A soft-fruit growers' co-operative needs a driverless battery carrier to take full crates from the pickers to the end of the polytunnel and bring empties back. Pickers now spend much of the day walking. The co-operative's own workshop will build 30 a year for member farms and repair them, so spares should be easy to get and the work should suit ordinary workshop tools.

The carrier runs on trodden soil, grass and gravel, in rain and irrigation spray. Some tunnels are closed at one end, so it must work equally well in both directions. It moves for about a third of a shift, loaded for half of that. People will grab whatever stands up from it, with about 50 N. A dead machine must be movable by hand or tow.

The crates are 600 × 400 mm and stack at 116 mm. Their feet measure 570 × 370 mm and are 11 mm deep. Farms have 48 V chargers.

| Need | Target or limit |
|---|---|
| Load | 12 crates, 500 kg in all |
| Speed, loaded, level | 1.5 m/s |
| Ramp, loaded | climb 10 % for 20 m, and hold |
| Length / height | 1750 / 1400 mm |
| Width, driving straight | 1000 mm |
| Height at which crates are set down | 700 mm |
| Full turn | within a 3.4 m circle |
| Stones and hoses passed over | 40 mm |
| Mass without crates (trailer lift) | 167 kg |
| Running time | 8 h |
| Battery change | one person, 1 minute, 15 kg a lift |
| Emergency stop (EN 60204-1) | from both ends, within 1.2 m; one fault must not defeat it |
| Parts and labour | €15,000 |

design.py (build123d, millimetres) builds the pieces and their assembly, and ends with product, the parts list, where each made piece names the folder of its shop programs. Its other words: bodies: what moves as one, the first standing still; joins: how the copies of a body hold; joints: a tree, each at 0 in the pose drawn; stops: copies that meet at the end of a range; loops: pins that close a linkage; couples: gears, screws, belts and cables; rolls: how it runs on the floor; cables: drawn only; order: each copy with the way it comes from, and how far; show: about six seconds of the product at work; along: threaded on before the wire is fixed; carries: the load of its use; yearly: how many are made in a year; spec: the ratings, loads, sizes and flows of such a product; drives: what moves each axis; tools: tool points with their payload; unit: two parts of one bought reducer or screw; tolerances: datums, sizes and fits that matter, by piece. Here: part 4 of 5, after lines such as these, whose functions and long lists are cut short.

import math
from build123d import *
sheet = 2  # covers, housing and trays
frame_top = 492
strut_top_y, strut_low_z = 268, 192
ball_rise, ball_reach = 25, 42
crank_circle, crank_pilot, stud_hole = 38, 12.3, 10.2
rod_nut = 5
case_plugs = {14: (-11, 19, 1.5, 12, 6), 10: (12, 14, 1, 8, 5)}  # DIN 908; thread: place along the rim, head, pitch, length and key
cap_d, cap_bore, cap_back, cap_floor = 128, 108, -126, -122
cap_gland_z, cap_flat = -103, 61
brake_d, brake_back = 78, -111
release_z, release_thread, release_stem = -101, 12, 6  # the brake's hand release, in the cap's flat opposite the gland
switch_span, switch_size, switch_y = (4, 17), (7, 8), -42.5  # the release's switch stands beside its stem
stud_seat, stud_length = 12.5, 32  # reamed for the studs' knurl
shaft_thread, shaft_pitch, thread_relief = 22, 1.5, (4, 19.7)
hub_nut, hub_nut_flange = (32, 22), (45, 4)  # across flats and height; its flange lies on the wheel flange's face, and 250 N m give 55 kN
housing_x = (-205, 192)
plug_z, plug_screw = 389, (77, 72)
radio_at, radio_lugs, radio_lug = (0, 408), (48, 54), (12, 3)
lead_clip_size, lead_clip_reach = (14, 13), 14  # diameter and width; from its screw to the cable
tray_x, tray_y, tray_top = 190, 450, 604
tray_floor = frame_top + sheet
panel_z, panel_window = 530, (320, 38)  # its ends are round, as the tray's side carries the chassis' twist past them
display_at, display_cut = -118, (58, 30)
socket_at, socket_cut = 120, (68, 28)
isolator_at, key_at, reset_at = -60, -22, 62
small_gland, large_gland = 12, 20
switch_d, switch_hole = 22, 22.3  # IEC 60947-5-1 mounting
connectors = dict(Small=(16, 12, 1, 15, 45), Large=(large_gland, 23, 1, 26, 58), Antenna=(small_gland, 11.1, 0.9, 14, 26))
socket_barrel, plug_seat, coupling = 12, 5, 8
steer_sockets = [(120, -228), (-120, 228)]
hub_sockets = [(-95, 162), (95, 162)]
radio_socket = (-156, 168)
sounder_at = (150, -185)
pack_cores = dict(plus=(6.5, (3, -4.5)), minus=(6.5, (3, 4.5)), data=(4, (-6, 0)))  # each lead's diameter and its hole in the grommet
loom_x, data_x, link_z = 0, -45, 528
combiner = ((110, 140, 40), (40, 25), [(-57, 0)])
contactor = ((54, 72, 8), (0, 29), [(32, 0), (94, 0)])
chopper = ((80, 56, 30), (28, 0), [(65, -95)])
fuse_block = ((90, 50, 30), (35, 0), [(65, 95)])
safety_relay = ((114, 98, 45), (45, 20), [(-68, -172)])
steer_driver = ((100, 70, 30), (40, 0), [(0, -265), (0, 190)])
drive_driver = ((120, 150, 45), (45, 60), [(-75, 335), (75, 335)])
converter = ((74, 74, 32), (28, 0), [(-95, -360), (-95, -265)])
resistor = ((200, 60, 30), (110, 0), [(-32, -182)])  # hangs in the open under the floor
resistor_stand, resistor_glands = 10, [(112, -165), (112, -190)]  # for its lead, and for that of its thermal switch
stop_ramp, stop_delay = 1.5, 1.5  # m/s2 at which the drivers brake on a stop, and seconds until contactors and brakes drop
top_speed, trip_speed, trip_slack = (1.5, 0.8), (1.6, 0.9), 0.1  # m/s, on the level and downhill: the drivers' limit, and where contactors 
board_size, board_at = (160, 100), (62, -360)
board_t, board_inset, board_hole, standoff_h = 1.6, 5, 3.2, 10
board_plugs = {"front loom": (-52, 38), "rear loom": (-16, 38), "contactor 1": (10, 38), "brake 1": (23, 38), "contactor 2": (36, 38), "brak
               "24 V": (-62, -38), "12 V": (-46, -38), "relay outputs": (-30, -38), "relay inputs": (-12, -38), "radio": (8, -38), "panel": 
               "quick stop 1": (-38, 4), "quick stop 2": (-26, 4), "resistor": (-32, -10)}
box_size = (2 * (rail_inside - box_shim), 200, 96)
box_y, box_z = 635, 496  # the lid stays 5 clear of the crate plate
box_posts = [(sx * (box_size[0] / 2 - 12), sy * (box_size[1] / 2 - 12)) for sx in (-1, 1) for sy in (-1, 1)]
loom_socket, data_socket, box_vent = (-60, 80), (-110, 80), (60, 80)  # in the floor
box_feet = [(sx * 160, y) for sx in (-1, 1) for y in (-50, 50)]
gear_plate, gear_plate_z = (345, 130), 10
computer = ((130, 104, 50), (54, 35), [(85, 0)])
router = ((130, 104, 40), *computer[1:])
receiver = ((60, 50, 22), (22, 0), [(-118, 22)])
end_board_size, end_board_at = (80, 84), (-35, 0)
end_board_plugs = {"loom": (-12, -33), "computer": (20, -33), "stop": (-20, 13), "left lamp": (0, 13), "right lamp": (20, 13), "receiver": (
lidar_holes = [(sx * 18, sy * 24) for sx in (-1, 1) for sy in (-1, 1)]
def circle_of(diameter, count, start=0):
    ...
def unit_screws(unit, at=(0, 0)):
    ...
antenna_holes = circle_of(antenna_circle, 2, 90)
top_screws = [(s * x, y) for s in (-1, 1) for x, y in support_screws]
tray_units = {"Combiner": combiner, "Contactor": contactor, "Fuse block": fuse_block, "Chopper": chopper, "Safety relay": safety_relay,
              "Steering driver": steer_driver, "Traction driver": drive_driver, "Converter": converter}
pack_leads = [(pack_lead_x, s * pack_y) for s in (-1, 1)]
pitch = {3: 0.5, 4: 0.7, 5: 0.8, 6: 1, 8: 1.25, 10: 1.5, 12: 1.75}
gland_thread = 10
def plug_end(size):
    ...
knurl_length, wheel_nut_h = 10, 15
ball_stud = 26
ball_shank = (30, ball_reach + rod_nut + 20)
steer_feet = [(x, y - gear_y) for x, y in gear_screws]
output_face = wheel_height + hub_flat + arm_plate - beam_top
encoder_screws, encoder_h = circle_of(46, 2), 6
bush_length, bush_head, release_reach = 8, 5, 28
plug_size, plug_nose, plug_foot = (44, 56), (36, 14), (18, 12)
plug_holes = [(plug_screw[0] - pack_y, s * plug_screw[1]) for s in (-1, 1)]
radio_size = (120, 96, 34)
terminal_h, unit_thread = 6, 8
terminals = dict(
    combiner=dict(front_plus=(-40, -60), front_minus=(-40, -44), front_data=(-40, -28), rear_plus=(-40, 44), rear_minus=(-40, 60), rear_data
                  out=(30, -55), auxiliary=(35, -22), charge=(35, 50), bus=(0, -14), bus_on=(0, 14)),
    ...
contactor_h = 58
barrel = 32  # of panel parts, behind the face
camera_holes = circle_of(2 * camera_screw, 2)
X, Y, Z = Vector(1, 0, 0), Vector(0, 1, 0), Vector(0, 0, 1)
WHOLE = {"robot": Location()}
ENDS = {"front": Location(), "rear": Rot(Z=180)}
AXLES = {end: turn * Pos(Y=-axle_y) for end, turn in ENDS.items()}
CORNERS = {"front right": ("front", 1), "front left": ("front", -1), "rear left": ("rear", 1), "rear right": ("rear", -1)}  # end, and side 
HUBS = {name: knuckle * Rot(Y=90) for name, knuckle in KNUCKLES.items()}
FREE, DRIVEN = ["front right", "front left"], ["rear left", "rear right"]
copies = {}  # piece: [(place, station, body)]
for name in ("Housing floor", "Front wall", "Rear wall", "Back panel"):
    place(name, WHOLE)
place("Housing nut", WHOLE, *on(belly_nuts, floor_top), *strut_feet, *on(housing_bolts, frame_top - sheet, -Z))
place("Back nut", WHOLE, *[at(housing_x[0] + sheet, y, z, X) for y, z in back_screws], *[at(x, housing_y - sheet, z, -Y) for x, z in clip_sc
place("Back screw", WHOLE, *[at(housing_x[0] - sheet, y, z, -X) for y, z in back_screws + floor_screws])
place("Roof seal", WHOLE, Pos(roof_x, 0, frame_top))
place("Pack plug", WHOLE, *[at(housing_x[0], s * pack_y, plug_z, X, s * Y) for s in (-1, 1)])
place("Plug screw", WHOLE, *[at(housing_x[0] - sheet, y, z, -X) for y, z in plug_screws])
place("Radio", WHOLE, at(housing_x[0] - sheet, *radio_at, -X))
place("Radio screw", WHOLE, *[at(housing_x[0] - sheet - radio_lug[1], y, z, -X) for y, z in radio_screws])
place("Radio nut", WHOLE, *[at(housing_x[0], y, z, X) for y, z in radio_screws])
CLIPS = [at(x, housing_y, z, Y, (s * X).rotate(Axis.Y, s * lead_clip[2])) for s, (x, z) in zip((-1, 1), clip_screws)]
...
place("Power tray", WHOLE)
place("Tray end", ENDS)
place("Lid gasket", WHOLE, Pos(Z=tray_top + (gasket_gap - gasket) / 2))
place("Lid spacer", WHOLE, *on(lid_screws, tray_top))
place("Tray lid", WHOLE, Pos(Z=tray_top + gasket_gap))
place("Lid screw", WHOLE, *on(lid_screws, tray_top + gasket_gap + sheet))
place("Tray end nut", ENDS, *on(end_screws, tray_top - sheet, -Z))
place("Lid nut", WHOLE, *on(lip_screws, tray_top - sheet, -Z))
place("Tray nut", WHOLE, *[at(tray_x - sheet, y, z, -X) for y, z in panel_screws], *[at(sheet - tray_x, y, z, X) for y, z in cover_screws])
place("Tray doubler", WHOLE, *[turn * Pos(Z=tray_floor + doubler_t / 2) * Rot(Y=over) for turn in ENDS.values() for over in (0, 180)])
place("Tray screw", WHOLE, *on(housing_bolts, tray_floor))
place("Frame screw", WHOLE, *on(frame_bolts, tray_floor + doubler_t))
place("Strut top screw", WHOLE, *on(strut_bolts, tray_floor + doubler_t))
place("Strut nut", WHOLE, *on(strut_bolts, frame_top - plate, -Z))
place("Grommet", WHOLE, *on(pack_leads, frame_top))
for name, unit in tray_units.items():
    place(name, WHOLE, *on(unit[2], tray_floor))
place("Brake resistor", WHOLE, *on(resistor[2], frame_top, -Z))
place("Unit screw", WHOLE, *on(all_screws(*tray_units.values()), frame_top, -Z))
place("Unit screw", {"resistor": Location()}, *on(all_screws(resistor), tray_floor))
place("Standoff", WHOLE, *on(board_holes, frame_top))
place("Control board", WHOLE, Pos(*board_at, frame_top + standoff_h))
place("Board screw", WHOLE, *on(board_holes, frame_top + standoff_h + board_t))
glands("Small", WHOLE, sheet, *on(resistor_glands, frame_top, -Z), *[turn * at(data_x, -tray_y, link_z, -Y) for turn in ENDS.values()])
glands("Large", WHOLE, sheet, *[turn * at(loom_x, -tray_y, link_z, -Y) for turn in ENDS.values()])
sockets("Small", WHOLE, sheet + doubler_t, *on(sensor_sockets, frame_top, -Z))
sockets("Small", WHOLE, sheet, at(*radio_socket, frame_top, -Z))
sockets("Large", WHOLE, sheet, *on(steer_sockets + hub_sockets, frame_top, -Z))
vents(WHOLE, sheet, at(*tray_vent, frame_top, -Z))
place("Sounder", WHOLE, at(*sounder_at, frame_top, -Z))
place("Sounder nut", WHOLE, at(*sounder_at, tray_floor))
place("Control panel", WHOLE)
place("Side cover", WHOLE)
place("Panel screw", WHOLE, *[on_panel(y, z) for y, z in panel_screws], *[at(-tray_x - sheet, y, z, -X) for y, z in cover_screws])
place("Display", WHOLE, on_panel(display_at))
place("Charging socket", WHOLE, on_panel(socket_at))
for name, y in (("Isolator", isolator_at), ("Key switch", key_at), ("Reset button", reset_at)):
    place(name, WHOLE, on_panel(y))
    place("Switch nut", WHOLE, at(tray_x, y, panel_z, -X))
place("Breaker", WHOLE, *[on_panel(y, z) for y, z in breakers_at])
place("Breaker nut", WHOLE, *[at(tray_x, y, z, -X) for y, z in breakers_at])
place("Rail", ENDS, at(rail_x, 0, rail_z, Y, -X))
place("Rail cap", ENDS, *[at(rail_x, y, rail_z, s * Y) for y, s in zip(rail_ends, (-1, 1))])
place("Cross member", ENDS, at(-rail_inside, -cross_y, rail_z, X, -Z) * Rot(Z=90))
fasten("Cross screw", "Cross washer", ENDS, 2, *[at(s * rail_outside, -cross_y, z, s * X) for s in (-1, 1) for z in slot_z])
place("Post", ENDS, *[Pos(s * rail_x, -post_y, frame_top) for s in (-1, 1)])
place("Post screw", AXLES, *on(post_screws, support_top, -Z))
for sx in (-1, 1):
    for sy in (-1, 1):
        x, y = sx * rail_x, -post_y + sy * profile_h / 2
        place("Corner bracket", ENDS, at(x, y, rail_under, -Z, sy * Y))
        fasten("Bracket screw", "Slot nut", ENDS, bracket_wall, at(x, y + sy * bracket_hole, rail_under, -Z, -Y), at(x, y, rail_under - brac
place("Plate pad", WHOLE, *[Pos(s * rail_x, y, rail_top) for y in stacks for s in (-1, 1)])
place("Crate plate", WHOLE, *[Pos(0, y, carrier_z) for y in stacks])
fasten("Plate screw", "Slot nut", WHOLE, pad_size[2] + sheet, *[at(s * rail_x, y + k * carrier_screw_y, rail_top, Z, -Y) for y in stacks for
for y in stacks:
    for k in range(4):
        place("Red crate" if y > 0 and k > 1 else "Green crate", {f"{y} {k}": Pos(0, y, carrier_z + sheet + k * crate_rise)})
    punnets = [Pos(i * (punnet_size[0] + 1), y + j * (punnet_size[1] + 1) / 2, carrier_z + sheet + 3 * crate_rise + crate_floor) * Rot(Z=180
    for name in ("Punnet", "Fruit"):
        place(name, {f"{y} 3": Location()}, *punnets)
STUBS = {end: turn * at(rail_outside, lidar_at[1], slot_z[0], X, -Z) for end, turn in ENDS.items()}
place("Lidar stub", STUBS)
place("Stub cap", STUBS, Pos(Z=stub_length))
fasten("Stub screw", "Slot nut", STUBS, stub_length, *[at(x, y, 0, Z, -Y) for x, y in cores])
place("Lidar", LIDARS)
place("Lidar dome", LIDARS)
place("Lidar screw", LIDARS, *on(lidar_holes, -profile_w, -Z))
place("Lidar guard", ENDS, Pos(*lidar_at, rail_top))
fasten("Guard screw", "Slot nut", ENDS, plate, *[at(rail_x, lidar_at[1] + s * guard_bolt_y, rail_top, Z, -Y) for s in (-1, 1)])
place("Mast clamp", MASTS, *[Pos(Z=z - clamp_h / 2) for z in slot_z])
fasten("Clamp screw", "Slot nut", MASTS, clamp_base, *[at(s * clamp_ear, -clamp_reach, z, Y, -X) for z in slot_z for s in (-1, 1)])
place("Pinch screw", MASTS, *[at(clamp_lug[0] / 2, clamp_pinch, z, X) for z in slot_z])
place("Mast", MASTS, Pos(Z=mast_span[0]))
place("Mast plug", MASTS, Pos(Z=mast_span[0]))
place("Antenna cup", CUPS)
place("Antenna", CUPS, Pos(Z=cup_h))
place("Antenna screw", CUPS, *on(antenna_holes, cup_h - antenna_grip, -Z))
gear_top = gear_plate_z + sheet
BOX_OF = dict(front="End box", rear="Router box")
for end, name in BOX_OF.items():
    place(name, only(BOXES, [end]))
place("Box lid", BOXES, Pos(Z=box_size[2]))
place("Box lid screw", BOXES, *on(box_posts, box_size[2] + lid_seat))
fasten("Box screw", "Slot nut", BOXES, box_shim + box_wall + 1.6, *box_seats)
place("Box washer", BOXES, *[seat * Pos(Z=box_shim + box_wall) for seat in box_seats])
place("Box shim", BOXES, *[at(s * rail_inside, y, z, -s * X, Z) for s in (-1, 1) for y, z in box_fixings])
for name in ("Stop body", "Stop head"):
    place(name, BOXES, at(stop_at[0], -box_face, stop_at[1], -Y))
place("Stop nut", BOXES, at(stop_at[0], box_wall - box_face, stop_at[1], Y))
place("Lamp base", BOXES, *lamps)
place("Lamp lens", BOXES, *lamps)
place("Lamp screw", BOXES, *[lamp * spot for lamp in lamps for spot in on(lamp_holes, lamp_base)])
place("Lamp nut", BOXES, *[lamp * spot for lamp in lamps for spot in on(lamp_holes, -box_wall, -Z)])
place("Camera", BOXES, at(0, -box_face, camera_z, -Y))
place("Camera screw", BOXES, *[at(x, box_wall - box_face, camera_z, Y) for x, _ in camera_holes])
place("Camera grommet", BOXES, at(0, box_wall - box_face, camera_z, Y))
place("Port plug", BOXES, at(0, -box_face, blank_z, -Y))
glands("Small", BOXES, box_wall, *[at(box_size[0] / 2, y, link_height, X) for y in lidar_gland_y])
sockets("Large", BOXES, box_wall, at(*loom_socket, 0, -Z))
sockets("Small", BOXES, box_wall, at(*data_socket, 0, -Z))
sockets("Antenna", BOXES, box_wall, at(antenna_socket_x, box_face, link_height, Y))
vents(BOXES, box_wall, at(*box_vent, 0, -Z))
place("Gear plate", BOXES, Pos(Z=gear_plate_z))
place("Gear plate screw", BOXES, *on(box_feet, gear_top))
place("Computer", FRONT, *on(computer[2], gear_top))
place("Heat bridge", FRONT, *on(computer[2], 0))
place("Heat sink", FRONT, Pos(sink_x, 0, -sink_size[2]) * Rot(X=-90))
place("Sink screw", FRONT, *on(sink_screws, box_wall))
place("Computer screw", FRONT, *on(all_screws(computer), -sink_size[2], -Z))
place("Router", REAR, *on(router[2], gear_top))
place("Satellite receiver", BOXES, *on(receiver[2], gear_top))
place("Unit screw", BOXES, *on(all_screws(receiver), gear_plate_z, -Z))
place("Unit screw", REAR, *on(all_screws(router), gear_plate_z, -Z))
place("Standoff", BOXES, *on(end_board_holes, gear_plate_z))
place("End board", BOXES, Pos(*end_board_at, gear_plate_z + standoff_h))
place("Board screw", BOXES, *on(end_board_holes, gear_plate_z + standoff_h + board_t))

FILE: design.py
# ================================================================ Pieces
MADE = [  # material, finish, pieces
    ("mild steel S235", "#24401c paint", ["Housing floor"]),
    ("steel DC01", "#24401c paint", ["Front wall", "Rear wall", "Back panel", "Door"]),
    ("aluminium 5052-H32", "#24401c paint", ["Power tray", "Tray end", "Tray lid", "Side cover"]),
    ("mild steel S235", "black paint", ["Side support", "Left support", "Brace", "Strut", "Knuckle back"]),
    ("structural steel S355", "black paint", ["Bulkhead", "Belly plate", "Beam", "Upper boss", "Lower boss", "Knuckle top", "Left knuckle top", "Knuckle foot", "Knuckle face",
                                              "Hub arm", "Right hub arm", "Hub foot", "Crank", "Track rod"]),
    ("stainless steel 303", "stainless steel", ["Pivot sleeve", "Lower pin"]),
    ("alloy steel 42CrMo4", "steel", ["Wheel shaft", "Rotor shaft"]),
    ("steel C45", "blackened steel", ["Wheel flange"]),
    ("aluminium 6061-T6", "polished aluminium", ["Motor case", "Gear case", "End shield", "Brake cap", "Mast clamp"]),
    ("aluminium 6061-T6", "black paint", ["Bearing housing", "Top plate"]),
    ("aluminium 6063-T6", "anodised aluminium", ["Rail", "Cross member", "Post", "Lidar stub", "Mast", "Heat sink"]),
    ("aluminium 6061-T6", "aluminium", ["Tray doubler", "Heat bridge"]),
    ("aluminium 5052-H32", "aluminium", ["Crate plate", "Lidar guard", "Control panel", "Gear plate"]),
    ("acetal (POM)", "black plastic", ["Plate pad", "Pack guide", "Door pad"]),
    ("PA12", "black plastic", ["Antenna cup", "Stub cap"]),
    ("foam", "black rubber", ["Lid gasket"]),
    ("FR4", "green plastic", ["Control board", "End board"]),
]
STANDARD = {
    "ISO7380 M3x6": ["Board screw"],
    "ISO7380 M3x10": ["Encoder screw"],
    "ISO7380 M3x16": ["Lamp screw"],
    "ISO4762 M3x10": ["Sensor screw"],
    "ISO4762 M3x16": ["Antenna screw"],
    "ISO4762 M3x35": ["Lidar screw"],
    "ISO7380 M4x8": ["Back screw", "Clip screw", "Gear plate screw"],
    "ISO7380 M4x10": ["Radio screw"],
    "ISO4762 M4x16": ["Box lid screw"],
    "ISO4762 M4x30": ["Brake screw"],
    "ISO4762 M5x50": ["Cap screw"],
    "ISO7380 M5x12": ["Door screw"],
    "ISO4762 M5x16": ["Shield screw"],
    "ISO4762 M5x55": ["Ring screw"],
    "ISO7380 M6x12": ["Strut screw", "Bracket screw", "Plate screw", "Plug screw"],
    "ISO7380 M6x16": ["Belly screw", "Box screw"],
    "ISO4762 M6x12": ["Guard screw"],
    "ISO4762 M6x16": ["Clamp screw"],
    "ISO4762 M6x25": ["Case screw", "Pinch screw", "Top plate screw"],
    "ISO4762 M6x70": ["Stub screw"],
    "ISO7380 M8x16": ["Lug screw"],
    "ISO10642 M8x20": ["Motor screw"],
    "ISO10642 M8x25": ["Arm screw"],
    "ISO4762 M8x20": ["Crank screw", "Housing screw"],
    "ISO7380 M8x25": ["Post screw"],
    "ISO7380 M8x45": ["Cross screw"],
    "ISO4762 M10x10": ["Stop screw"],
    "ISO4762 M10x30": ["Pin screw"],
    "ISO4017 M10x40": ["Kingpin screw"],
    "ISO4017 M10x25": ["Knuckle bolt"],
    "ISO10511 M3": ["Lamp nut"],
    "ISO7040 M6": ["Top plate nut", "Strut nut"],
    "ISO2338 8x14": ["Belly dowel"],
    "ISO2338 8x16": ["Arm dowel"],
    "ISO2338 6x16": ["Ring dowel"],
    "ISO4035 M10": ["Rod nut"],
    "ISO7040 M10": ["Ball nut", "Eye nut", "Knuckle nut"],
    "CLINCH M4": ["Back nut", "Radio nut", "Tray nut"],
    "CLINCH M5": ["Lid nut", "Tray end nut"],
    "CLINCH M6": ["Housing nut"],
    "STANDOFF M3x10": ["Standoff"],
    "RIVET 4x4": ["Rivet"],
    "MAGNET 10x3": ["Encoder magnet"],
    "MAGNET 14x3": ["Kingpin magnet"],
    "ORING 136x2": ["Shield O-ring"],
    "ORING 104x2": ["Cap O-ring"],
    "ORING 146x2": ["Case O-ring"],
}


def male(d, length, fine=None):
    return [{"male": True, "d": d, "pitch": fine or pitch[d], "from": [0, 0, 0], "to": [0, 0, -length]}]


def tapped(d, points, z, depth, fine=None):
    return [{"male": False, "d": d, "pitch": fine or pitch[d], "from": [x, y, z], "to": [x, y, z + depth]} for x, y in points]


def unit(name, finish, grams, threads=None, **more):
    return {"bought": name, "finish": finish, "grams": grams, **({"threads": threads} if threads else {}), **more}


def electric(name, grams, case, finish="black paint"):
    return unit(name, finish, grams, tapped(4, unit_screws(case), 0, unit_thread))


def sealing_screw(d, length):
    return unit(f"sealing button head screw M{d}x{length} with an O-ring under its head", "stainless steel", round(d * d * (length + d) / 160, 1), male(d, length), material="stainless steel 304")


def lock_nut(d, high=4):
    return unit(f"lock nut M{d}x1.5", "black plastic", d / 5, tapped(d, [(0, 0)], 0, high, 1.5), material="PA6")


def gland(d):
    return unit(f"cable gland M{d}x1.5 IP68 with sealing washer", "black plastic", d / 2, male(d, gland_thread, 1.5), material="PA6")


def connector(size, name, socket_grams, plug_grams, finish):
    thread, mouth, lead = connectors[size][:3]
    nose = tapped(mouth, [(0, 0)], plug_seat, coupling, lead)
    return {f"{size} socket": unit(f"panel socket, {name}", "steel", socket_grams, male(thread, socket_barrel, 1.5) + [{**nose[0], "male": True}], material="stainless steel 304"),
            f"{size} plug": unit(f"cable plug, {name}", finish, plug_grams, nose)}


def ball_joint(name, socket, stud, **hand):
    shank_thread = {"male": True, "d": 10, "pitch": pitch[10], "from": [ball_shank[0], 0, ball_rise], "to": [ball_shank[1], 0, ball_rise], **hand}
    return {socket: unit(name, "black paint", 100, [shank_thread]), stud: unit(name, "blackened steel", 45, male(10, ball_stud))}


SCREW_FINISH = {"ISO7380": {"finish": "stainless steel", "material": "stainless steel 304"}, "ISO4762": {"finish": "zinc steel"}, "ISO10642": {"finish": "zinc steel"}}
WHEEL = "turf wheel 4.80/4.00-8 on a 4 x 101.6 steel rim with 60 degree nut seats"
MOTOR = "frameless brushless motor 140 x 28, 48 V 850 W, 4 N m rated, 11 N m peak"
REDUCER = "two-stage planetary reducer set 25:1, 300 N m, greased"
BRAKE = "spring-applied brake 24 V 14 W 4 N m with a socket for its hand release and a release switch 24 V 1 A"
RELEASE = "sealed quarter-turn cam hand release M12x1.5 for the brake, with detents and a flat for its switch"
PIVOT = "sealed PTFE-lined spherical plain bearing GE 25, 25 x 42 x 20, static rating 25 kN axial"
WHEEL_BEARING = "sealed double-row angular contact wheel bearing 30 x 60 x 37"
STEERING = "planetary and worm steering gear motor 48 V 200 W 400:1 with encoder, IP65"
BALL_JOINT = "booted track rod ball joint M10"
HINGE = "flush friction torque hinge 44 x 38, 0.5 N m"
LATCH = "rubber T-handle draw latch, 150 N draw"
ENCLOSURE = "polycarbonate enclosure 396 x 200 x 118 IP66 with gasketed lid and brass inserts"
STOP = "emergency stop button 22 mm, two NC contacts 24 V 6 A, IP65"
LAMP = "amber LED marker lamp 12 V 3 W IP67 with base gasket"
LIDAR = "360 degree dome lidar 12 V 7 W with Ethernet"
SPONGE = "self-adhesive closed-cell EPDM sponge"
CRATE = "stacking fruit crate 600 x 400"
BOUGHT = {
    "Tyre": unit(WHEEL, "#2c2c2e rubber", 2300, material="rubber NR"),
    "Rim": unit(WHEEL, "#b9bec6 paint", 1750, material="steel DC01"),
    "Valve": unit(WHEEL, "black rubber", 10, material="rubber EPDM"),
    "Stator": unit(MOTOR, "copper", 1900),
    "Rotor": unit(MOTOR, "steel", 850),
    "Gear ring": unit(REDUCER, "steel", 1350),
    "Gear sun": unit(REDUCER, "steel", 40),
    "Gear carrier": unit(REDUCER, "steel", 1300),
    "Brake": unit(BRAKE, "zinc steel", 520, tapped(3, encoder_screws, brake_back, 6)),
    "Brake hub": unit(BRAKE, "steel", 100),
    "Release switch": unit(BRAKE, "black plastic", 4),
    "Release bush": unit(RELEASE, "stainless steel", 20, male(release_thread, bush_length, 1.5), material="stainless steel 304"),
    "Release knob": unit(RELEASE, "red paint", 20, material="stainless steel 304"),
    "Encoder": unit("magnetic encoder module 5 V 14 bit SSI", "green plastic", 20),
    "Wheel inner ring": unit(WHEEL_BEARING, "steel", 170),
    "Wheel outer ring": unit(WHEEL_BEARING, "steel", 260),
    **{f"{name} {ring} ring": {"bought": "BEARING 6003"} for name in ("Shield", "Web") for ring in ("inner", "outer")},
    "Pivot inner ring": unit(PIVOT, "steel", 55),
    "Pivot outer ring": unit(PIVOT, "steel", 60),
    "Pivot seal": unit("radial lip seal 25 x 35 x 4", "black rubber", 3, material="rubber NBR"),
    "Boss cap": unit("rubber-covered end cap 42 x 7", "black rubber", 9, material="rubber NBR"),
    "Pivot circlip": unit("circlip DIN 472 42 x 1.75", "blackened steel", 5.4, material="spring steel", flexible=True),
    "Kingpin washer": unit("heavy washer DIN 6340 M10", "zinc steel", 16, material="steel C45"),
    "Wheel stud": unit("knurled wheel stud M12x1.5 x 32, class 10.9", "zinc steel", 40, [{**male(12, stud_length, 1.5)[0], "from": [0, 0, -knurl_length - 2]}], material="bolt steel 23MnB4"),
    "Wheel nut": unit("wheel nut M12x1.5 with 60 degree cone", "zinc steel", 21, tapped(12, [(0, 0)], 0, wheel_nut_h, 1.5), material="bolt steel 23MnB4"),
    "Disc spring": unit("ball bearing disc spring 34.6 x 22.4 x 0.5", "blackened steel", 2, material="spring steel", flexible=True),
    "Circlip": unit("circlip DIN 472 60 x 2", "blackened steel", 11, material="spring steel", flexible=True),
    "Lip seal": unit("radial lip seal 45 x 60 x 7", "black rubber", 14, material="rubber NBR"),
    "Shaft nut": unit("flanged prevailing-torque hub nut M22x1.5, class 10, flange 45", "blackened steel", 115, tapped(shaft_thread, [(0, 0)], 0, hub_nut[1], shaft_pitch), material="bolt steel 23MnB4"),
    **{name: unit(f"screw plug DIN 908 M{d}x{case_plugs[d][2]}", "stainless steel", d, male(d, case_plugs[d][3], case_plugs[d][2]), material="stainless steel 304") for name, d in CASE_PLUGS.items()},
    "Steering motor": unit(STEERING, "black paint", 3000, tapped(8, steer_feet, 0, 13)),
    "Steering output": unit(STEERING, "steel", 500, tapped(8, circle_of(crank_circle, 4, 45), output_face, 13)),
    **ball_joint(BALL_JOINT, "Ball socket", "Ball stud"),
    **ball_joint(f"{BALL_JOINT}, left-hand shank", "LH ball socket", "LH ball stud", left=True),
    "LH rod nut": unit("thin nut ISO 4035 M10, left-hand", "zinc steel", 6, [{**tapped(10, [(0, 0)], 0, rod_nut)[0], "left": True}], material="bolt steel 23MnB4"),
    "Angle sensor": unit("contactless angle sensor 5 V IP67 with an O-ring in its base", "black plastic", 35),
    "Towing eye": unit("eye bolt DIN 580 M10", "stainless steel", 100, male(10, 17), material="stainless steel 304"),
    "Pack": unit("lithium battery pack 48 V 42 Ah 2 kWh IP65 with protection board, CAN, thermistor and fuse", "dark grey plastic", 13000),
    "Pack plug": unit("floating blind-mate battery connector 48 V 100 A with data contacts and potted leads, IP67 when mated", "black plastic", 160, tapped(6, plug_holes, 0, plug_foot[1])),
    "Roof seal": unit(f"{SPONGE} strip 18 x 3", "black rubber", 2, material="foam"),
    "Head seal": unit(f"{SPONGE} strip 5 x 6", "black rubber", 1, material="foam"),
    "Door seal": unit(f"{SPONGE} angle 9 x 4", "black rubber", 1, material="foam"),
    "Lead clip": unit("rubber-lined P-clip 11 for M4", "black rubber", 5, material="stainless steel 304"),
    "Wall leaf": unit(HINGE, "black paint", 18),
    "Door leaf": unit(HINGE, "black paint", 9),
    "Latch anchor": unit(LATCH, "black paint", 18),
    "Latch strap": unit(LATCH, "black rubber", 16, material="rubber EPDM"),
    "Latch keeper": unit(LATCH, "black paint", 16),
    "Radio": unit("two-channel radio stop receiver 24 V 2 W IP66", "dark grey plastic", 280),
    "Combiner": electric("two-way MOSFET battery combiner 48 V with CAN and fuses: 60 A each pack, 60 A charger, 15 A auxiliary", 650, combiner),
    "Contactor": electric("contactor 48 V 150 A with precharge and mirror contact, coil 24 V 4 W", 400, contactor, "black plastic"),
    "Fuse block": electric("covered four-way fuse block 58 V with fuses: 60 A each traction driver, 20 A steering, 15 A slow for the chopper", 220, fuse_block, "black plastic"),
    "Chopper": electric("brake chopper 48 V 30 A, cutting in at 56 V", 150, chopper),
    "Brake resistor": electric("aluminium-housed braking resistor 2.2 ohm IP65, 1400 W for 10 s, with a thermal switch that opens at 120 C", 600, resistor, "aluminium"),
    "Safety relay": electric(f"two-channel safety relay 24 V 3 W, PL e, with cross-fault detection, monitored reset, one instant output and two delayed by {stop_delay} s, "
                             f"and a PL d speed monitor that listens to two SSI encoders and drops the delayed outputs at once above {trip_speed[0]} m/s, {trip_speed[1]} m/s downhill, or {trip_slack} m/s over the stop's ramp",
                             320, safety_relay, "yellow plastic"),
    "Steering driver": electric("servo driver 48 V 15 A with CAN", 220, steer_driver),
    "Traction driver": electric(f"brushless motor driver 48 V 40 A, 110 A peak, with CAN, a speed limit set to {top_speed[0]} m/s and a quick-stop input set to {stop_ramp} m/s2", 850, drive_driver),
    "Converter": electric("DC-DC converter 48 V in, 12 to 24 V out, 120 W", 280, converter, "aluminium"),
    "Computer": electric("navigation computer 12 V 25 W with inertial unit and four Ethernet ports, cooled through its base, to 70 C", 750, computer),
    "Router": electric("Wi-Fi and mobile router 12 V 8 W with a five-port gigabit Ethernet switch", 450, router),
    "Satellite receiver": electric("RTK satellite receiver 12 V 1 W with Ethernet", 70, receiver),
    "Sounder": unit("panel sounder 22 mm 24 V 0.5 W IP65 with panel gasket", "black plastic", 25, male(switch_d, barrel, 1.5)),
    "Display": unit("snap-in CAN battery display 24 V 0.2 W with panel gasket", "black plastic", 45, material="ABS"),
    "Charging socket": unit("snap-in charging socket 48 V 50 A with panel gasket and cap", "black plastic", 70, material="PA6"),
    "Isolator": unit("rotary main switch 22 mm 48 V 16 A IP65 with panel gasket", "red plastic", 70, male(switch_d, barrel, 1.5)),
    "Key switch": unit("two-pole key switch 22 mm 24 V 3 A IP65 with panel gasket", "black plastic", 45, male(switch_d, barrel, 1.5)),
    "Reset button": unit("push button 22 mm 24 V 3 A IP65 with panel gasket", "stainless steel", 30, male(switch_d, barrel, 1.5)),
    "Breaker": unit("panel circuit breaker 48 V 10 A with sealing boot and panel gasket", "black plastic", 15, male(small_gland, barrel, 1.5)),
    "Grommet": unit("split sealing grommet 25 for two 6.5 leads and one 4", "black rubber", 4, material="rubber EPDM"),
    **{name: unit(ENCLOSURE, "#dcdde6 plastic", 850, tapped(4, box_posts, box_size[2], -12) + tapped(4, box_feet, gear_plate_z, -8), material="PC") for name in BOX_OF.values()},
    "Box lid": unit(ENCLOSURE, "#c5d3e8 plastic", 450, material="PC"),
    "Stop body": unit(STOP, "black plastic", 30, male(switch_d, barrel, 1.5)),
    "Stop head": unit(STOP, "#d83a3a plastic", 25),
    "Lamp base": unit(LAMP, "black plastic", 25),
    "Lamp lens": unit(LAMP, "#f09a28 plastic", 12),
    "Camera": unit("stereo camera 12 V 2 W with Ethernet, 120 baseline", "black paint", 240, tapped(4, camera_holes, 0, 9)),
    "Port plug": unit("oval blanking plug 26 x 13", "black rubber", 4, material="rubber EPDM"),
    "Camera grommet": unit("split oval sealing grommet 26 x 13 for two leads", "black rubber", 3, material="rubber EPDM"),
    "Lidar": unit(LIDAR, "aluminium", 230, tapped(3, lidar_holes, 0, 6)),
    "Lidar dome": unit(LIDAR, "#1c4a58 plastic", 35),
    "Antenna": unit("satellite antenna 68 mm", "#3a3d42 plastic", 140, tapped(3, antenna_holes, 0, 7)),
    "Mast plug": unit("ribbed tube plug 38 x 2", "black plastic", 8, material="HDPE"),
    "Corner bracket": unit("die-cast corner bracket 28 x 28 for slot 8", "aluminium", 20),
    "Rail cap": unit("profile end cap 30 x 60 with ribbed pegs", "black plastic", 6, material="PA6"),
    "Slot nut": unit("slot nut M6 for slot 8 with a spring ball that holds its place", "zinc steel", 8, tapped(6, [(0, 0)], -0.5, -7)),
    "Box shim": unit("horseshoe shim M6, 28 x 20 x 2", "stainless steel", 7, material="stainless steel 304"),
    **connector("Small", "keyed M12, 8 poles, IP67", 18, 15, "black plastic"),
    **connector("Large", "keyed M23 hybrid, power and signal poles, IP67", 50, 90, "steel"),
    **connector("Antenna", "TNC coaxial, IP67", 12, 12, "steel"),
    "Socket nut": lock_nut(connectors["Small"][0]),
    "Small gland": gland(small_gland),
    **{name: gland(large_gland) for name in ("Large gland", "Hub gland")},
    "Vent": unit("membrane vent M12x1.5 IP68 with sealing washer, 2 l/min at 70 mbar", "black plastic", 3, male(small_gland, gland_thread, 1.5), material="PA6"),
    "Large gland nut": lock_nut(large_gland),
    **{name: lock_nut(small_gland) for name in ("Small gland nut", "Breaker nut")},
    **{name: lock_nut(switch_d, 5) for name in ("Switch nut", "Sounder nut", "Stop nut")},
    **{f"{name} screw": sealing_screw(*size) for name, size in
       {"Tray": (6, 10), "Frame": (8, 20), "Strut top": (6, 25), "Guide": (5, 14), "Unit": (4, 8), "Panel": (4, 8), "Lid": (5, 10), "Camera": (4, 12), "Sink": (4, 10), "Computer": (4, 25)}.items()},
    "Box washer": unit("bonded sealing washer M6, 18 across", "stainless steel", 2.5, material="stainless steel 304"),
    "Cross washer": unit("wide washer ISO 7093 M8", "stainless steel", 6, material="stainless steel 304"),
    "Lid spacer": unit("spacer ring M5, 10 x 2", "aluminium", 0.4, material="aluminium 6061-T6"),
    "Green crate": unit(CRATE, "#1d7350 plastic", 1100, material="HDPE", prop=True),
    "Punnet": unit("soft-fruit punnet 400 g", "clear", 14, material="PET", prop=True),
    "Fruit": unit("strawberries", "#d0202a plastic", 400, prop=True),
    "Red crate": unit(CRATE, "#9c2434 plastic", 1100, material="HDPE", prop=True),
}

# ================================================================ Joins and order of assembly
def found(piece, station=None):
    """Name and place of each copy of a piece; at one station, or at all whose name begins so."""
    return [(f"{piece}-{k}", spot) for k, (spot, where, _) in enumerate(copies[piece], 1) if station is None or where.startswith(station)]


def one(piece, station=None):
    return found(piece, station)[0][0]


def joined(how, piece, to, stations=WHOLE):
    """Each copy of a piece, joined to the copy of another at its station."""
    return [[name, one(to, station), how] for station in stations for name, _ in found(piece, station)]


def point(spot):
    return [round(v, 3) + 0 for v in spot.position]


def way_of(spot, way):
    return [round(v, 4) + 0 for v in (spot * Pos(way)).position - spot.position]


def put(pieces, station=None, way=Z, travel=30, **more):
    """Steps that bring copies in along a direction of their own; those that come the same way share a step."""
    steps = {}
    for piece in pieces.split(", "):
        for name, spot in found(piece, station):
            steps.setdefault(tuple(way_of(spot, way)), []).append(name)
    return [{"put": names, "from": list(way), "travel": travel, **more} for way, names in steps.items()]


def first(piece, station=None):
    return [{"put": [one(piece, station)]}]


def group(name, steps, way, travel):
    return [{"group": name, "steps": steps}, {"put": [f"@{name}"], "from": list(way), "travel": travel}]


def screws(pieces, station=None, travel=30):
    return [step for piece in pieces.split(", ") for step in put(piece, station, travel=travel)]


def by_path(piece, station, *moves):
    return [{"put": [name], "path": [way_of(spot, Vector(move)) for move in moves]} for name, spot in found(piece, station)]


def each(piece, station=None, way=Z, travel=30):
    return [{"put": [name], "from": way_of(spot, way), "travel": travel} for name, spot in found(piece, station)]


welds = [*joined("weld", "Front wall", "Housing floor"), *joined("weld", "Rear wall", "Housing floor"), *[[name, one("Power tray"), "weld"] for name, _ in found("Tray end")]]  # TIG corner seams
for piece, to in (("Bulkhead", "Belly plate"), ("Beam", "Bulkhead"), ("Brace", "Belly plate"), ("Brace", "Bulkhead"), ("Side support", "Beam"), ("Left support", "Beam"), ("Side support", "Bulkhead"),
                  ("Left support", "Bulkhead"), ("Upper boss", "Beam"), ("Lower boss", "Belly plate")):
    welds += joined("weld", piece, to, ENDS)  # MIG fillets
for piece in ("Knuckle back", "Knuckle face"):
    welds += [[one(piece, corner), one(ARMS[corner]), "weld"] for corner in FREE] + joined("weld", piece, "Knuckle foot", FREE)

wall_of = lambda spot: one("Front wall" if spot.position.Y < 0 else "Rear wall")
presses = [[name, one("Housing floor") if spot.position.Z < strut_low_z - 1 else wall_of(spot), "press"] for name, spot in found("Housing nut") + found("Back nut")]
presses += joined("press", "Radio nut", "Back panel") + joined("press", "Lid nut", "Power tray")
presses += joined("press", "Tray nut", "Power tray") + joined("press", "Tray end nut", "Tray end", ENDS) + joined("press", "Standoff", "Power tray") + joined("press", "Standoff", "Gear plate", ENDS)
presses += joined("press", "Belly dowel", "Belly plate", ENDS) + [[name, one("Housing floor"), "press"] for name, _ in found("Belly dowel")] + joined("press", "Grommet", "Power tray")
for end, box in BOX_OF.items():
    presses += joined("press", "Port plug", box, [end]) + joined("press", "Camera grommet", box, [end])
presses += joined("press", "Mast plug", "Mast", ENDS) + joined("press", "Rail cap", "Rail", ENDS)
for corner in CORNERS:
    presses += [[ring, one(boss, corner), "press"] for (ring, _), boss in zip(found("Pivot outer ring", corner), ("Upper boss", "Lower boss"))]
    presses += [[one("Pivot inner ring", corner), one("Pivot sleeve", corner), "press"]]  # the lower pin slides in its ring
presses += joined("press", "Pivot seal", "Lower boss", CORNERS) + joined("press", "Boss cap", "Lower boss", CORNERS) + joined("press", "Wheel stud", "Wheel flange", CORNERS)
for seat, corner_names in (("Bearing housing", FREE), ("Gear case", DRIVEN)):
    presses += joined("press", "Wheel outer ring", seat, corner_names) + joined("press", "Lip seal", seat, corner_names)
presses += joined("press", "Wheel inner ring", "Wheel shaft", CORNERS)
for piece, to in (("Arm dowel", "Motor case"), ("Ring dowel", "Motor case"), ("Web outer ring", "Motor case"), ("Shield inner ring", "Rotor shaft"), ("Web inner ring", "Rotor shaft")):
    presses += joined("press", piece, to, DRIVEN)

# The screws of hubs, kingpins, steering and frame that have no lock nut, go in with thread-locking compound.
bonds = joined("glue", "Stator", "Motor case", DRIVEN)  # retaining compound
for piece in ("Rotor", "Brake hub", "Encoder magnet"):
    bonds += joined("glue", piece, "Rotor shaft", DRIVEN)
bonds += joined("glue", "Kingpin magnet", "Kingpin screw", CORNERS) + joined("glue", "Antenna cup", "Mast", ENDS) + joined("glue", "Stub cap", "Lidar stub", ENDS)
bonds += [[one("Tray lid"), name, "glue"] for name, _ in found("Lid spacer")]  # so that none can drop into the tray
bonds += joined("glue", "Control panel", "Power tray") + joined("glue", "Side cover", "Power tray")
bonds += joined("glue", "Tray doubler", "Power tray")  # epoxy on bare faces, which also seals the holes
bonds += joined("glue", "Roof seal", "Back panel") + joined("glue", "Head seal", "Door") + [[name, wall_of(spot), "glue"] for name, spot in found("Door seal")]
holds = joined("clamp", "Mast clamp", "Mast", ENDS) + joined("snap", "Display", "Control panel") + joined("snap", "Charging socket", "Control panel")
crates = [name for name, _ in found("Green crate") + found("Red crate")]
holds += [[name, crates[k - 1] if k % 4 else f"Crate plate-{k // 4 + 1}", "rests"] for k, name in enumerate(crates)]
holds += [[name, crates[4 * (k // 10) + 3], "rests"] for k, (name, _) in enumerate(found("Punnet"))] + [[fruit, punnet, "rests"] for (fruit, _), (punnet, _) in zip(found("Fruit"), found("Punnet"))]


def wheel_end(corner):
    """Bearing, shaft and flange into a hub's nose."""
    flange = first("Wheel flange", corner) + put("Wheel stud", corner, travel=40)
    return [*put("Wheel outer ring, Wheel inner ring", corner, travel=60), *put("Circlip", corner), *put("Wheel shaft", corner, -Z, 190), *put("Lip seal", corner, travel=80),
            *group(f"{corner} flange", flange, way_of(HUBS[corner], Z), 80), *screws("Shaft nut", corner, 40)]


def free_knuckle(corner):
    weldment = first("Knuckle foot", corner) + put("Knuckle back, Knuckle face", corner) + put(ARMS[corner])
    hub = group(f"{corner} hub", first("Bearing housing", corner) + wheel_end(corner), way_of(HUBS[corner], Z), 40)
    return weldment + hub + screws("Housing screw, Knuckle bolt, Knuckle nut", corner)


def drive_hub(corner):
    outward, inward = way_of(HUBS[corner], Z), way_of(HUBS[corner], -Z)
    shield = first("End shield", corner) + put("Disc spring", corner) + put("Shield outer ring, Shield inner ring", corner) + put("Shield O-ring", corner) + put("Cap O-ring", corner, -Z)
    return [*first("Motor case", corner), *put("Web outer ring, Web inner ring", corner, -Z, 70), *put("Rotor shaft", corner, -Z, 100), *put("Stator, Rotor", corner, -Z, 90),
            *group(f"{corner} shield", shield, inward, 50), *screws("Shield screw", corner), *put("Brake, Brake hub, Release switch", corner, -Z), *screws("Brake screw, Encoder magnet", corner, 40),
            *put("Encoder", corner, -Z), *screws("Encoder screw", corner), *put("Brake cap", corner, -Z, 50), *screws("Cap screw, Hub gland", corner, 60),
            *put("Release bush, Release knob", corner, travel=40), *screws("Ring dowel", corner),
            {"put": [one(piece, corner) for piece in ("Gear ring", "Gear sun", "Gear carrier")], "from": outward, "travel": 40}, *screws("Ring screw", corner, 65), *put("Case O-ring", corner, travel=80),
            *group(f"{corner} gear case", first("Gear case", corner) + wheel_end(corner), outward, 80), *screws("Case screw", corner, 130), *screws("Large case plug, Small case plug, Arm dowel", corner),
            *screws(f"{ARMS[corner]}, Hub foot, Arm screw", corner)]


def kingpin(corner):
    """Both pins and their bearings go in from outside, once the knuckle stands between the bosses."""
    top, bottom = zip(*[[name for name, _ in found(f"Pivot {ring} ring", corner)] for ring in ("outer", "inner")])
    upper_pin = first("Pivot sleeve", corner) + [{"put": list(top), "from": [0, 0, 1], "travel": 30}]
    upper_clip, lower_clip = each("Pivot circlip", corner, travel=45)
    return [{"put": list(bottom), "from": [0, 0, -1], "travel": 30}, lower_clip, *screws("Lower pin, Pin screw, Boss cap", corner, 45), *group(f"{corner} upper pin", upper_pin, Z, 45),
            upper_clip, *screws("Kingpin washer, Kingpin screw", corner, 45), *screws("Kingpin magnet, Angle sensor, Sensor screw", corner)]


def axle(end):
    frame = [*first("Belly plate", end), *put("Lower boss", end), *put("Bulkhead", end), *put("Brace", end, Y), *put("Beam", end, Y, 100), *put("Upper boss", end),
             *put("Side support, Left support", end, Y, 180), *screws("Towing eye, Eye nut", end),
             *put("Pivot seal", end, -Z, 20),
             *put("Steering motor, Steering output", end, travel=26), *screws("Motor screw, Lug screw, Stop screw", end), *put("Crank", end, -Z, 15), *screws("Crank screw", end)]
    for corner in [name for name in CORNERS if name.startswith(end)]:
        frame += group(f"{corner} knuckle", (free_knuckle if corner in FREE else drive_hub)(corner), way_of(HUBS[corner], Z), 200)
        frame += kingpin(corner)
        rod = first("Track rod", corner)
        for k, (socket, stud, nut) in enumerate(ROD_ENDS, 1):
            spot = found(socket, corner)[0][1]
            rod += group(f"{corner} rod end {k}", [{"put": [one(socket, corner), one(stud, corner)]}, {"put": [one(nut, corner)], "from": way_of(spot, X), "travel": 30}], way_of(spot, -X), 30)
        frame += group(f"{corner} rod", rod, Z, 40) + screws("Ball nut", corner, 20)
    through_window = lambda x, y: [way_of(AXLES[end], Vector(move)) for move in ((0, 0, -12), (-x / 4, 10 - y, 0), (0, 0, 80))]
    nuts = [{"put": [name], "path": through_window(*screw)} for (name, _), screw in zip(found("Top plate nut", end), top_screws)]
    keel = screws("Belly screw", end) + put("Belly dowel", end, -Z)  # their holes are reamed through both once the axle is squared and screwed tight
    return group(f"{end} axle", frame, -Z, 20) + keel + by_path("Strut", end, (0, -30, 0), (0, 0, 330)) + screws("Strut screw, Top plate, Top plate screw", end) + nuts


def end_box(end):
    """Heat bridge and computer lie on thermal paste, and the sink on a bead of sealant round the window."""
    box = [*first(BOX_OF[end], end), *screws("Stop body, Stop nut", end, 40), *put("Lamp base, Lamp lens", end), *screws("Lamp screw, Lamp nut, Camera, Camera screw, Camera grommet, Port plug", end, 20),
           *screws("Small gland, Vent, Large socket, Small socket, Antenna socket, Large gland nut, Small gland nut, Socket nut", end, 15),
           *put("Heat sink", end, Y), *screws("Sink screw, Heat bridge", end)]
    box[1]["put"] += [one("Stop head", end)]
    gear = [*first("Gear plate", end), *put("Standoff", end, -Z), *screws("Router, Satellite receiver, Unit screw, End board, Board screw", end)]
    return [*group(f"{end} box", box, -Z, 130), *screws("Box washer, Box screw", end), *put("Box shim", end, -X), *group(f"{end} gear", gear, Z, 110), *screws("Gear plate screw", end),
            *put("Computer", end, travel=110), *screws("Computer screw", end, 55), *screws("Box lid, Box lid screw", end), *screws("Large plug, Small plug, Antenna plug", end, 12)]


def sensors(end):
    lidar = first("Lidar stub", end) + put("Lidar, Lidar dome", end) + screws("Lidar screw", end, 45)
    return [*group(f"{end} lidar", lidar, way_of(STUBS[end], Z), 30), *screws("Stub screw, Stub cap, Lidar guard, Guard screw", end, 80), *put("Mast clamp", end, Y), *screws("Clamp screw", end),
            *put("Mast", end, travel=80), *put("Mast plug", end, -Z), *screws("Pinch screw", end), *screws("Antenna cup, Antenna, Antenna screw", end)]


back_panel = first("Back panel") + screws("Radio nut, Radio, Radio screw, Pack plug, Plug screw") + put("Roof seal", way=X)
housing = [*first("Housing floor"), *put("Front wall", way=-Y), *put("Rear wall", way=Y), *screws("Housing nut, Back nut", travel=10), *screws("Pack guide, Guide screw", "floor"),
           *screws("Lead clip, Clip screw"), *put("Door seal", way=X)]
door = first("Door") + put("Door pad", way=-X) + screws("Door screw, Head seal")
door_fittings = [*put("Wall leaf, Door leaf", way=X, travel=60), *put("Latch anchor, Latch strap, Latch keeper"), *screws("Rivet")]
panel = first("Control panel") + screws("Display, Charging socket, Isolator, Key switch, Reset button, Breaker, Switch nut, Breaker nut", travel=40)
inward = lambda spot: [-math.copysign(60, spot.position.X), 0, 0]
tray_nuts = [{"put": [name], "path": [way_of(spot, 8 * Z), inward(spot), [0, 0, 140]]} for name, spot in found("Lid nut") + found("Tray nut")]
tray_nuts += by_path("Tray end nut", None, (0, 0, 8), (0, -60, 0), (0, 0, -140))
doublers = [{"put": [name], "path": [[0, 0, 15], way_of(spot, Vector(-60, -20, 0)), [0, 0, 140]]} for name, spot in found("Tray doubler")]
tray = [*first("Power tray"), *put("Tray end", way=-Y), *tray_nuts, *doublers, *put("Standoff", "robot", -Z), *put("Grommet"), *screws("Pack guide, Guide screw", "tray"),
        *screws("Small gland, Large gland, Vent, Small socket, Large socket, Sounder, Small gland nut, Large gland nut, Socket nut, Sounder nut", "robot", 35), *screws(", ".join(tray_units), travel=120),
        *screws("Unit screw, Control board, Board screw, Brake resistor", "robot"), *screws("Unit screw", "resistor")]
plug_path = lambda x, y, drop: [[0, 0, -drop], *([[0, -math.copysign(60, y), 0]] if (x, y) in steer_sockets else []), [math.copysign(300, x), 0, 0]]
tray_plugs = [{"put": [name], "path": plug_path(*point(spot)[:2], drop)} for size, drop in (("Large", 30), ("Small", 45)) for name, spot in found(f"{size} plug", "robot")]
posts = [step for step in put("Slot nut", way=X, travel=1500) if step["from"][2]]
deck = [*first("Rail", "front"), *each("Cross member", way=Y), *put("Rail", "rear", -X), *screws("Cross washer, Cross screw", travel=55), *put("Post", way=-Z),
        *[step for step in put("Slot nut", way=X, travel=1500) if step not in posts], *[{**step, "travel": 70} for step in posts], *put("Corner bracket"), *screws("Bracket screw", travel=14)]
wheels = [{"put": [one(piece, corner) for piece in ("Rim", "Tyre", "Valve")], "from": way_of(HUBS[corner], Z), "travel": 120} for corner in CORNERS]
order = [
    *housing, *axle("front"), *axle("rear"), *group("tray", tray, Z, 60), *screws("Tray screw, Frame screw, Strut top screw"), *screws("Strut nut", travel=15), *tray_plugs,
    *group("back panel", back_panel, -X, 90), *screws("Back screw"), *group("panel", panel, X, 50), *put("Side cover", way=-X), *screws("Panel screw, Lid gasket"),
    *group("lid", first("Tray lid") + put("Lid spacer", way=-Z), Z, 30), *screws("Lid screw"),
    *group("deck", deck, Z, 130), *screws("Post screw"), *end_box("front"), *end_box("rear"), *sensors("front"), *sensors("rear"), *screws("Rail cap, Plate pad, Crate plate, Plate screw"),
    *put("Pack", way=X, travel=400), *group("door", door, X, 40), *door_fittings, *wheels, *screws("Wheel nut"), *[{"put": [name], "from": [0, 0, 1], "travel": 30} for name in crates],
    *put("Punnet", travel=130), *put("Fruit", travel=130),
]


# ================================================================ Cables
# 48 V, 100 A peak: each pack > its plug > combiner > two contactors in series > fuse block > two traction drivers (60 A each), the chopper (15 A slow, 2.5 mm2),
#   and two breakers (20 A ahead of both, 2.5 mm2) > the steering drivers.
#   Each pack has a plus and a minus lead of 10 mm2 and a data lead. Inside the tray, 25 mm2 runs as far as the fuse block, and 10 mm2 from the charging socket
#   and to each traction driver; each of these pairs is drawn as one cable
#   The combiner joins a pack once its voltage matches, and passes current both ways: braking charges the packs, which the charger leaves at 95 %.
#   The chopper lies on the drivers' side of the contactors; when these open, or the packs refuse charge, it burns the motors' energy in the resistor under the tray.
#   Should the chopper stick on, the resistor's thermal switch opens the stop circuit and so the contactors; the 25 A also blow the chopper's fuse within a minute.
#   The combiner's auxiliary outlet > isolator > two breakers > converters: the computers stay on during a stop, and with the isolator off the contactors are open.
# 24 V, 5 A: first converter > control board > safety relay, contactor coils, hub brakes, sounder, panel and radio.
# 12 V, 6 A: second converter > control board (a resettable fuse for each loom) > looms > end boards. Each end board has a plug and a lead for its computer or router,
#   and fused ones for its lidar, camera, receiver and lamps: 3.4 A at the front, 2 A at the rear.
# Stop circuit: two channels, on alternate cores, run from the safety relay through key switch, radio and both stop buttons; then one through the left hub's release switch
#   and the resistor's thermal switch, the other through the right hub's release switch. The stop is of category 1 (EN 60204-1): the relay's instant output opens the quick-stop input
#   of both traction drivers, which brake from full speed in 1 s at 0.15 g; a robot loaded on one end plate alone tips at 0.27 g. Each of the two delayed outputs then drops one contactor and one brake.
#   The relay's speed monitor drops both outputs at once if either hub runs too fast or doesn't slow on a stop, or if an encoder falls silent; this is reset like any stop.
#   It takes the downhill limit, by the stop's ramp, unless the computer reports through the control board a fall of less than 2 %. The computer holds the drivers to their own downhill limit.
#   The brakes give 1000 N together: they hold the full load on 15 %, and if they drop at speed because the supply fails, that part-loaded robot only rocks, and stays up.
#   The relay re-arms only when the reset button is let go, and only if both contactors' mirror contacts have closed; after one channel alone has opened, the key must first be turned off and on.
# Hubs: one hybrid cable each (3 x 4 mm2, brake pair, encoder, release switch pair) to a plug under the tray; from its socket, motor and encoder go to the traction driver,
#   and brake and release switch to the control board; a thin lead lets the safety relay listen to the encoder. With a brake released by hand the stop circuit is open, and the robot won't drive.
#   Each cable hangs in a loop of 320 between its gland and a clip on the rear wall, and bends to no less than 7.5 diameters from lock to lock.
# Steering: one cable to each motor, and one from each angle sensor, through plugs under the tray to its driver.
# CAN joins the control board, the four drivers, the computer, the battery display and the combiner, which passes on each pack's charge.
# Ethernet joins each end's lidar, camera and receiver to the computer or to the router's switch, and these two to each other: the computer is the host of all six sensors.
# Every other cable carries its own return.
POWER, LEAD, DATA, COAX = "red rubber", "black rubber", "blue plastic", "#e0a030 plastic"
plug_h = 10


def cable(d, finish, corner_points, body="frame", moving=(), frame=Location()):
    """A cable through the corners, bent to a little over three diameters. The moving points, each with its direction, come first."""
    points = [(frame * Pos(*p)).position for p in corner_points]
    ways = [(b - a).normalized() for a, b in zip(points, points[1:])]
    through = [(points[0], ways[0])]
    for corner, a, b in zip(points[1:], ways, ways[1:]):
        reach = 3.3 * d * math.tan(math.radians(a.get_angle(b)) / 2)
        through += [(corner - a * reach, a), (corner + b * reach, b)]
    through.append((points[-1], ways[-1]))
    through = [p for k, p in enumerate(through) if k == 0 or (p[0] - through[k - 1][0]).length > 0.5]
    return {"d": d, "finish": finish, "through": [*moving, *[[body, [round(v, 2) for v in p], [round(v, 3) for v in way]] for p, way in through]]}


def terminal(kind, case, name, k=0, floor=tray_floor, high=None):
    (x, y), (dx, dy) = case[2][k], terminals[kind][name]
    return (x + dx, y + dy, floor + (high or case[0][2]) + terminal_h)


def over(a, b, z):
    """Up from a, across at the height z, and down to b."""
    return [a, (*a[:2], z), (*b[:2], z), b]


def behind_panel(y, z, top, run=30):
    x = tray_x + sheet - barrel
    return [(x, y, z), (x - run, y, z), (x - run, y, top)]


def down_to(b, z):
    return [(*b[:2], z), b]


def on_board(name):
    return (board_at[0] + board_plugs[name][0], board_at[1] + board_plugs[name][1], frame_top + standoff_h + board_t + plug_h)


def on_end_board(name):
    return (end_board_at[0] + end_board_plugs[name][0], end_board_at[1] + end_board_plugs[name][1], gear_plate_z + standoff_h + board_t + plug_h)


at_combiner = lambda name: terminal("combiner", combiner, name)
at_contactor = lambda name, k: terminal("contactor", contactor, name, k, high=contactor_h)
at_fuses = lambda name: terminal("fuse_block", fuse_block, name)
at_chopper = lambda name: terminal("chopper", chopper, name)
at_relay = lambda name: terminal("safety_relay", safety_relay, name)
in_tray = lambda spot: (*spot, frame_top + socket_barrel)
under_tray = lambda spot, size: (*spot, frame_top - plug_end(size))
in_box = lambda spot: (*spot, socket_barrel)
at_steering = lambda name, k: terminal("steer_driver", steer_driver, name, k)
at_traction = lambda name, k: terminal("drive_driver", drive_driver, name, k)
at_converter = lambda name, k: terminal("converter", converter, name, k)
at_host = lambda name, k: terminal(("computer", "router")[k], (computer, router)[k], name, floor=gear_top)
at_receiver = lambda name: terminal("receiver", receiver, name, floor=gear_top)
high_run, middle_run, low_run = 592, 576, 564  # heights at which cables cross the tray
box_run = 96  # and the end boxes

cables = [cable(d, {"plus": POWER, "minus": LEAD, "data": DATA}[core], over((x + dx, y + dy, plug_z + plug_size[1] / 2), at_combiner(f"{end}_{core}"), middle_run))
          for (x, y), end in zip(pack_leads, ENDS) for core, (d, (dx, dy)) in pack_cores.items()]
resistor_foot = (resistor[2][0][0] + resistor[0][0] / 2 - 10, frame_top - resistor_stand - resistor[0][2])
cables += [
    cable(10, POWER, over(at_combiner("out"), at_contactor("supply", 0), high_run)),
    cable(10, POWER, over(at_contactor("drives", 0), at_contactor("supply", 1), high_run)),
    cable(10, POWER, over(at_contactor("drives", 1), at_fuses("supply"), high_run)),
    cable(6, POWER, over(at_fuses("chopper"), at_chopper("supply"), high_run)),
    *[cable(d, LEAD, [(resistor_foot[0], y, resistor_foot[1]), (resistor_foot[0], y, 428), (x, y, 428), (x, y, low_run)] + down_to(to, low_run))
      for d, (x, y), to in zip((6, 4), resistor_glands, (at_chopper("resistor"), on_board("resistor")))],
    cable(5, POWER, behind_panel(isolator_at, panel_z + 5, high_run) + down_to(at_combiner("auxiliary"), high_run)),
    cable(8, POWER, behind_panel(socket_at, panel_z, high_run) + down_to(at_combiner("charge"), high_run)),
    cable(3, LEAD, over(on_board("sounder"), (*sounder_at, frame_top + barrel), low_run)),
    *[cable(5, LEAD, over(on_board(f"relay {name}"), at_relay(name), low_run)) for name in ("inputs", "outputs")],
    *[cable(4, LEAD, behind_panel(y, panel_z, low_run, 16) + down_to(to, low_run)) for y, to in ((display_at, on_board("panel")), (key_at, on_board("panel")), (reset_at, at_relay("reset")))],
    cable(4, DATA, over(on_board("bus"), at_steering("bus", 0), low_run)),
    cable(4, DATA, over(at_steering("bus_on", 0), at_combiner("bus"), low_run)),
    cable(4, DATA, over(at_combiner("bus_on"), at_steering("bus", 1), low_run)),
    cable(4, DATA, over(at_steering("bus_on", 1), at_traction("bus", 0), middle_run)),
    cable(4, DATA, over(at_traction("bus_on", 0), at_traction("bus", 1), middle_run)),
]
radio_x, radio_foot, radio_run = housing_x[0] - sheet - radio_size[2] / 2, radio_at[1] - radio_size[1] / 2, 422

cables += [cable(5, LEAD, [(radio_x, 25, radio_foot), (radio_x, 25, 315), (radio_x, 68, 315), (radio_x, 68, radio_run), (radio_x, radio_socket[1], radio_run)] + down_to(under_tray(radio_socket, "Small"), radio_run)),
           cable(5, LEAD, over(in_tray(radio_socket), on_board("radio"), middle_run))]


def to_box(end, x, inside, spot, size, low):
    """From within the tray through a gland in its end, and in a hanging loop to a plug under the box."""
    plug = (spot[0], spot[1] - box_y, box_z - plug_end(size))
    return [(ENDS[end] * Pos(*p)).position for p in [(x, inside - tray_y, link_z), (x, -tray_y - 60, link_z), (x, -tray_y - 60, low)] + down_to(plug, low)]


hub_belly = (((136, 176, 190), (-6, -8, 1)), ((77, 128, 236), (-5, -2, 9)))  # places and directions


def hub_loop(k):
    """From a hub's gland through the belly of its loop and its clip, up to the plug under the tray."""
    side, clip = (-1, 1)[k], CLIPS[k] * Pos(lead_clip_reach, 0, lead_clip_size[0] / 2)
    up, plug = Vector(way_of(clip, -side * Y)), under_tray(hub_sockets[k], "Large")
    belly = [["frame", [side * x, y, z], point(Pos(Vector(side * dx, dy, dz).normalized()))] for (x, y, z), (dx, dy, dz) in hub_belly]
    return [*belly, *[["frame", point(Pos(clip.position + up * s * lead_clip_size[1] / 2)), point(Pos(up))] for s in (-1, 1)], ["frame", list(plug), list(Z)]]


links = [to_box(end, data_x, 32, data_socket, "Small", 422) for end in ENDS]
cables += [cable(6, DATA, links[0][::-1] + [(link[0].X, link[0].Y, low_run + 8) for link in links] + links[1])]
switch_lead = [(switch_span[1], switch_y), *circle_of(cap_bore - 10, 12, -60)[:5], (3.5, 47), (3.5, cap_flat - 3)]  # round the brake, to the gland
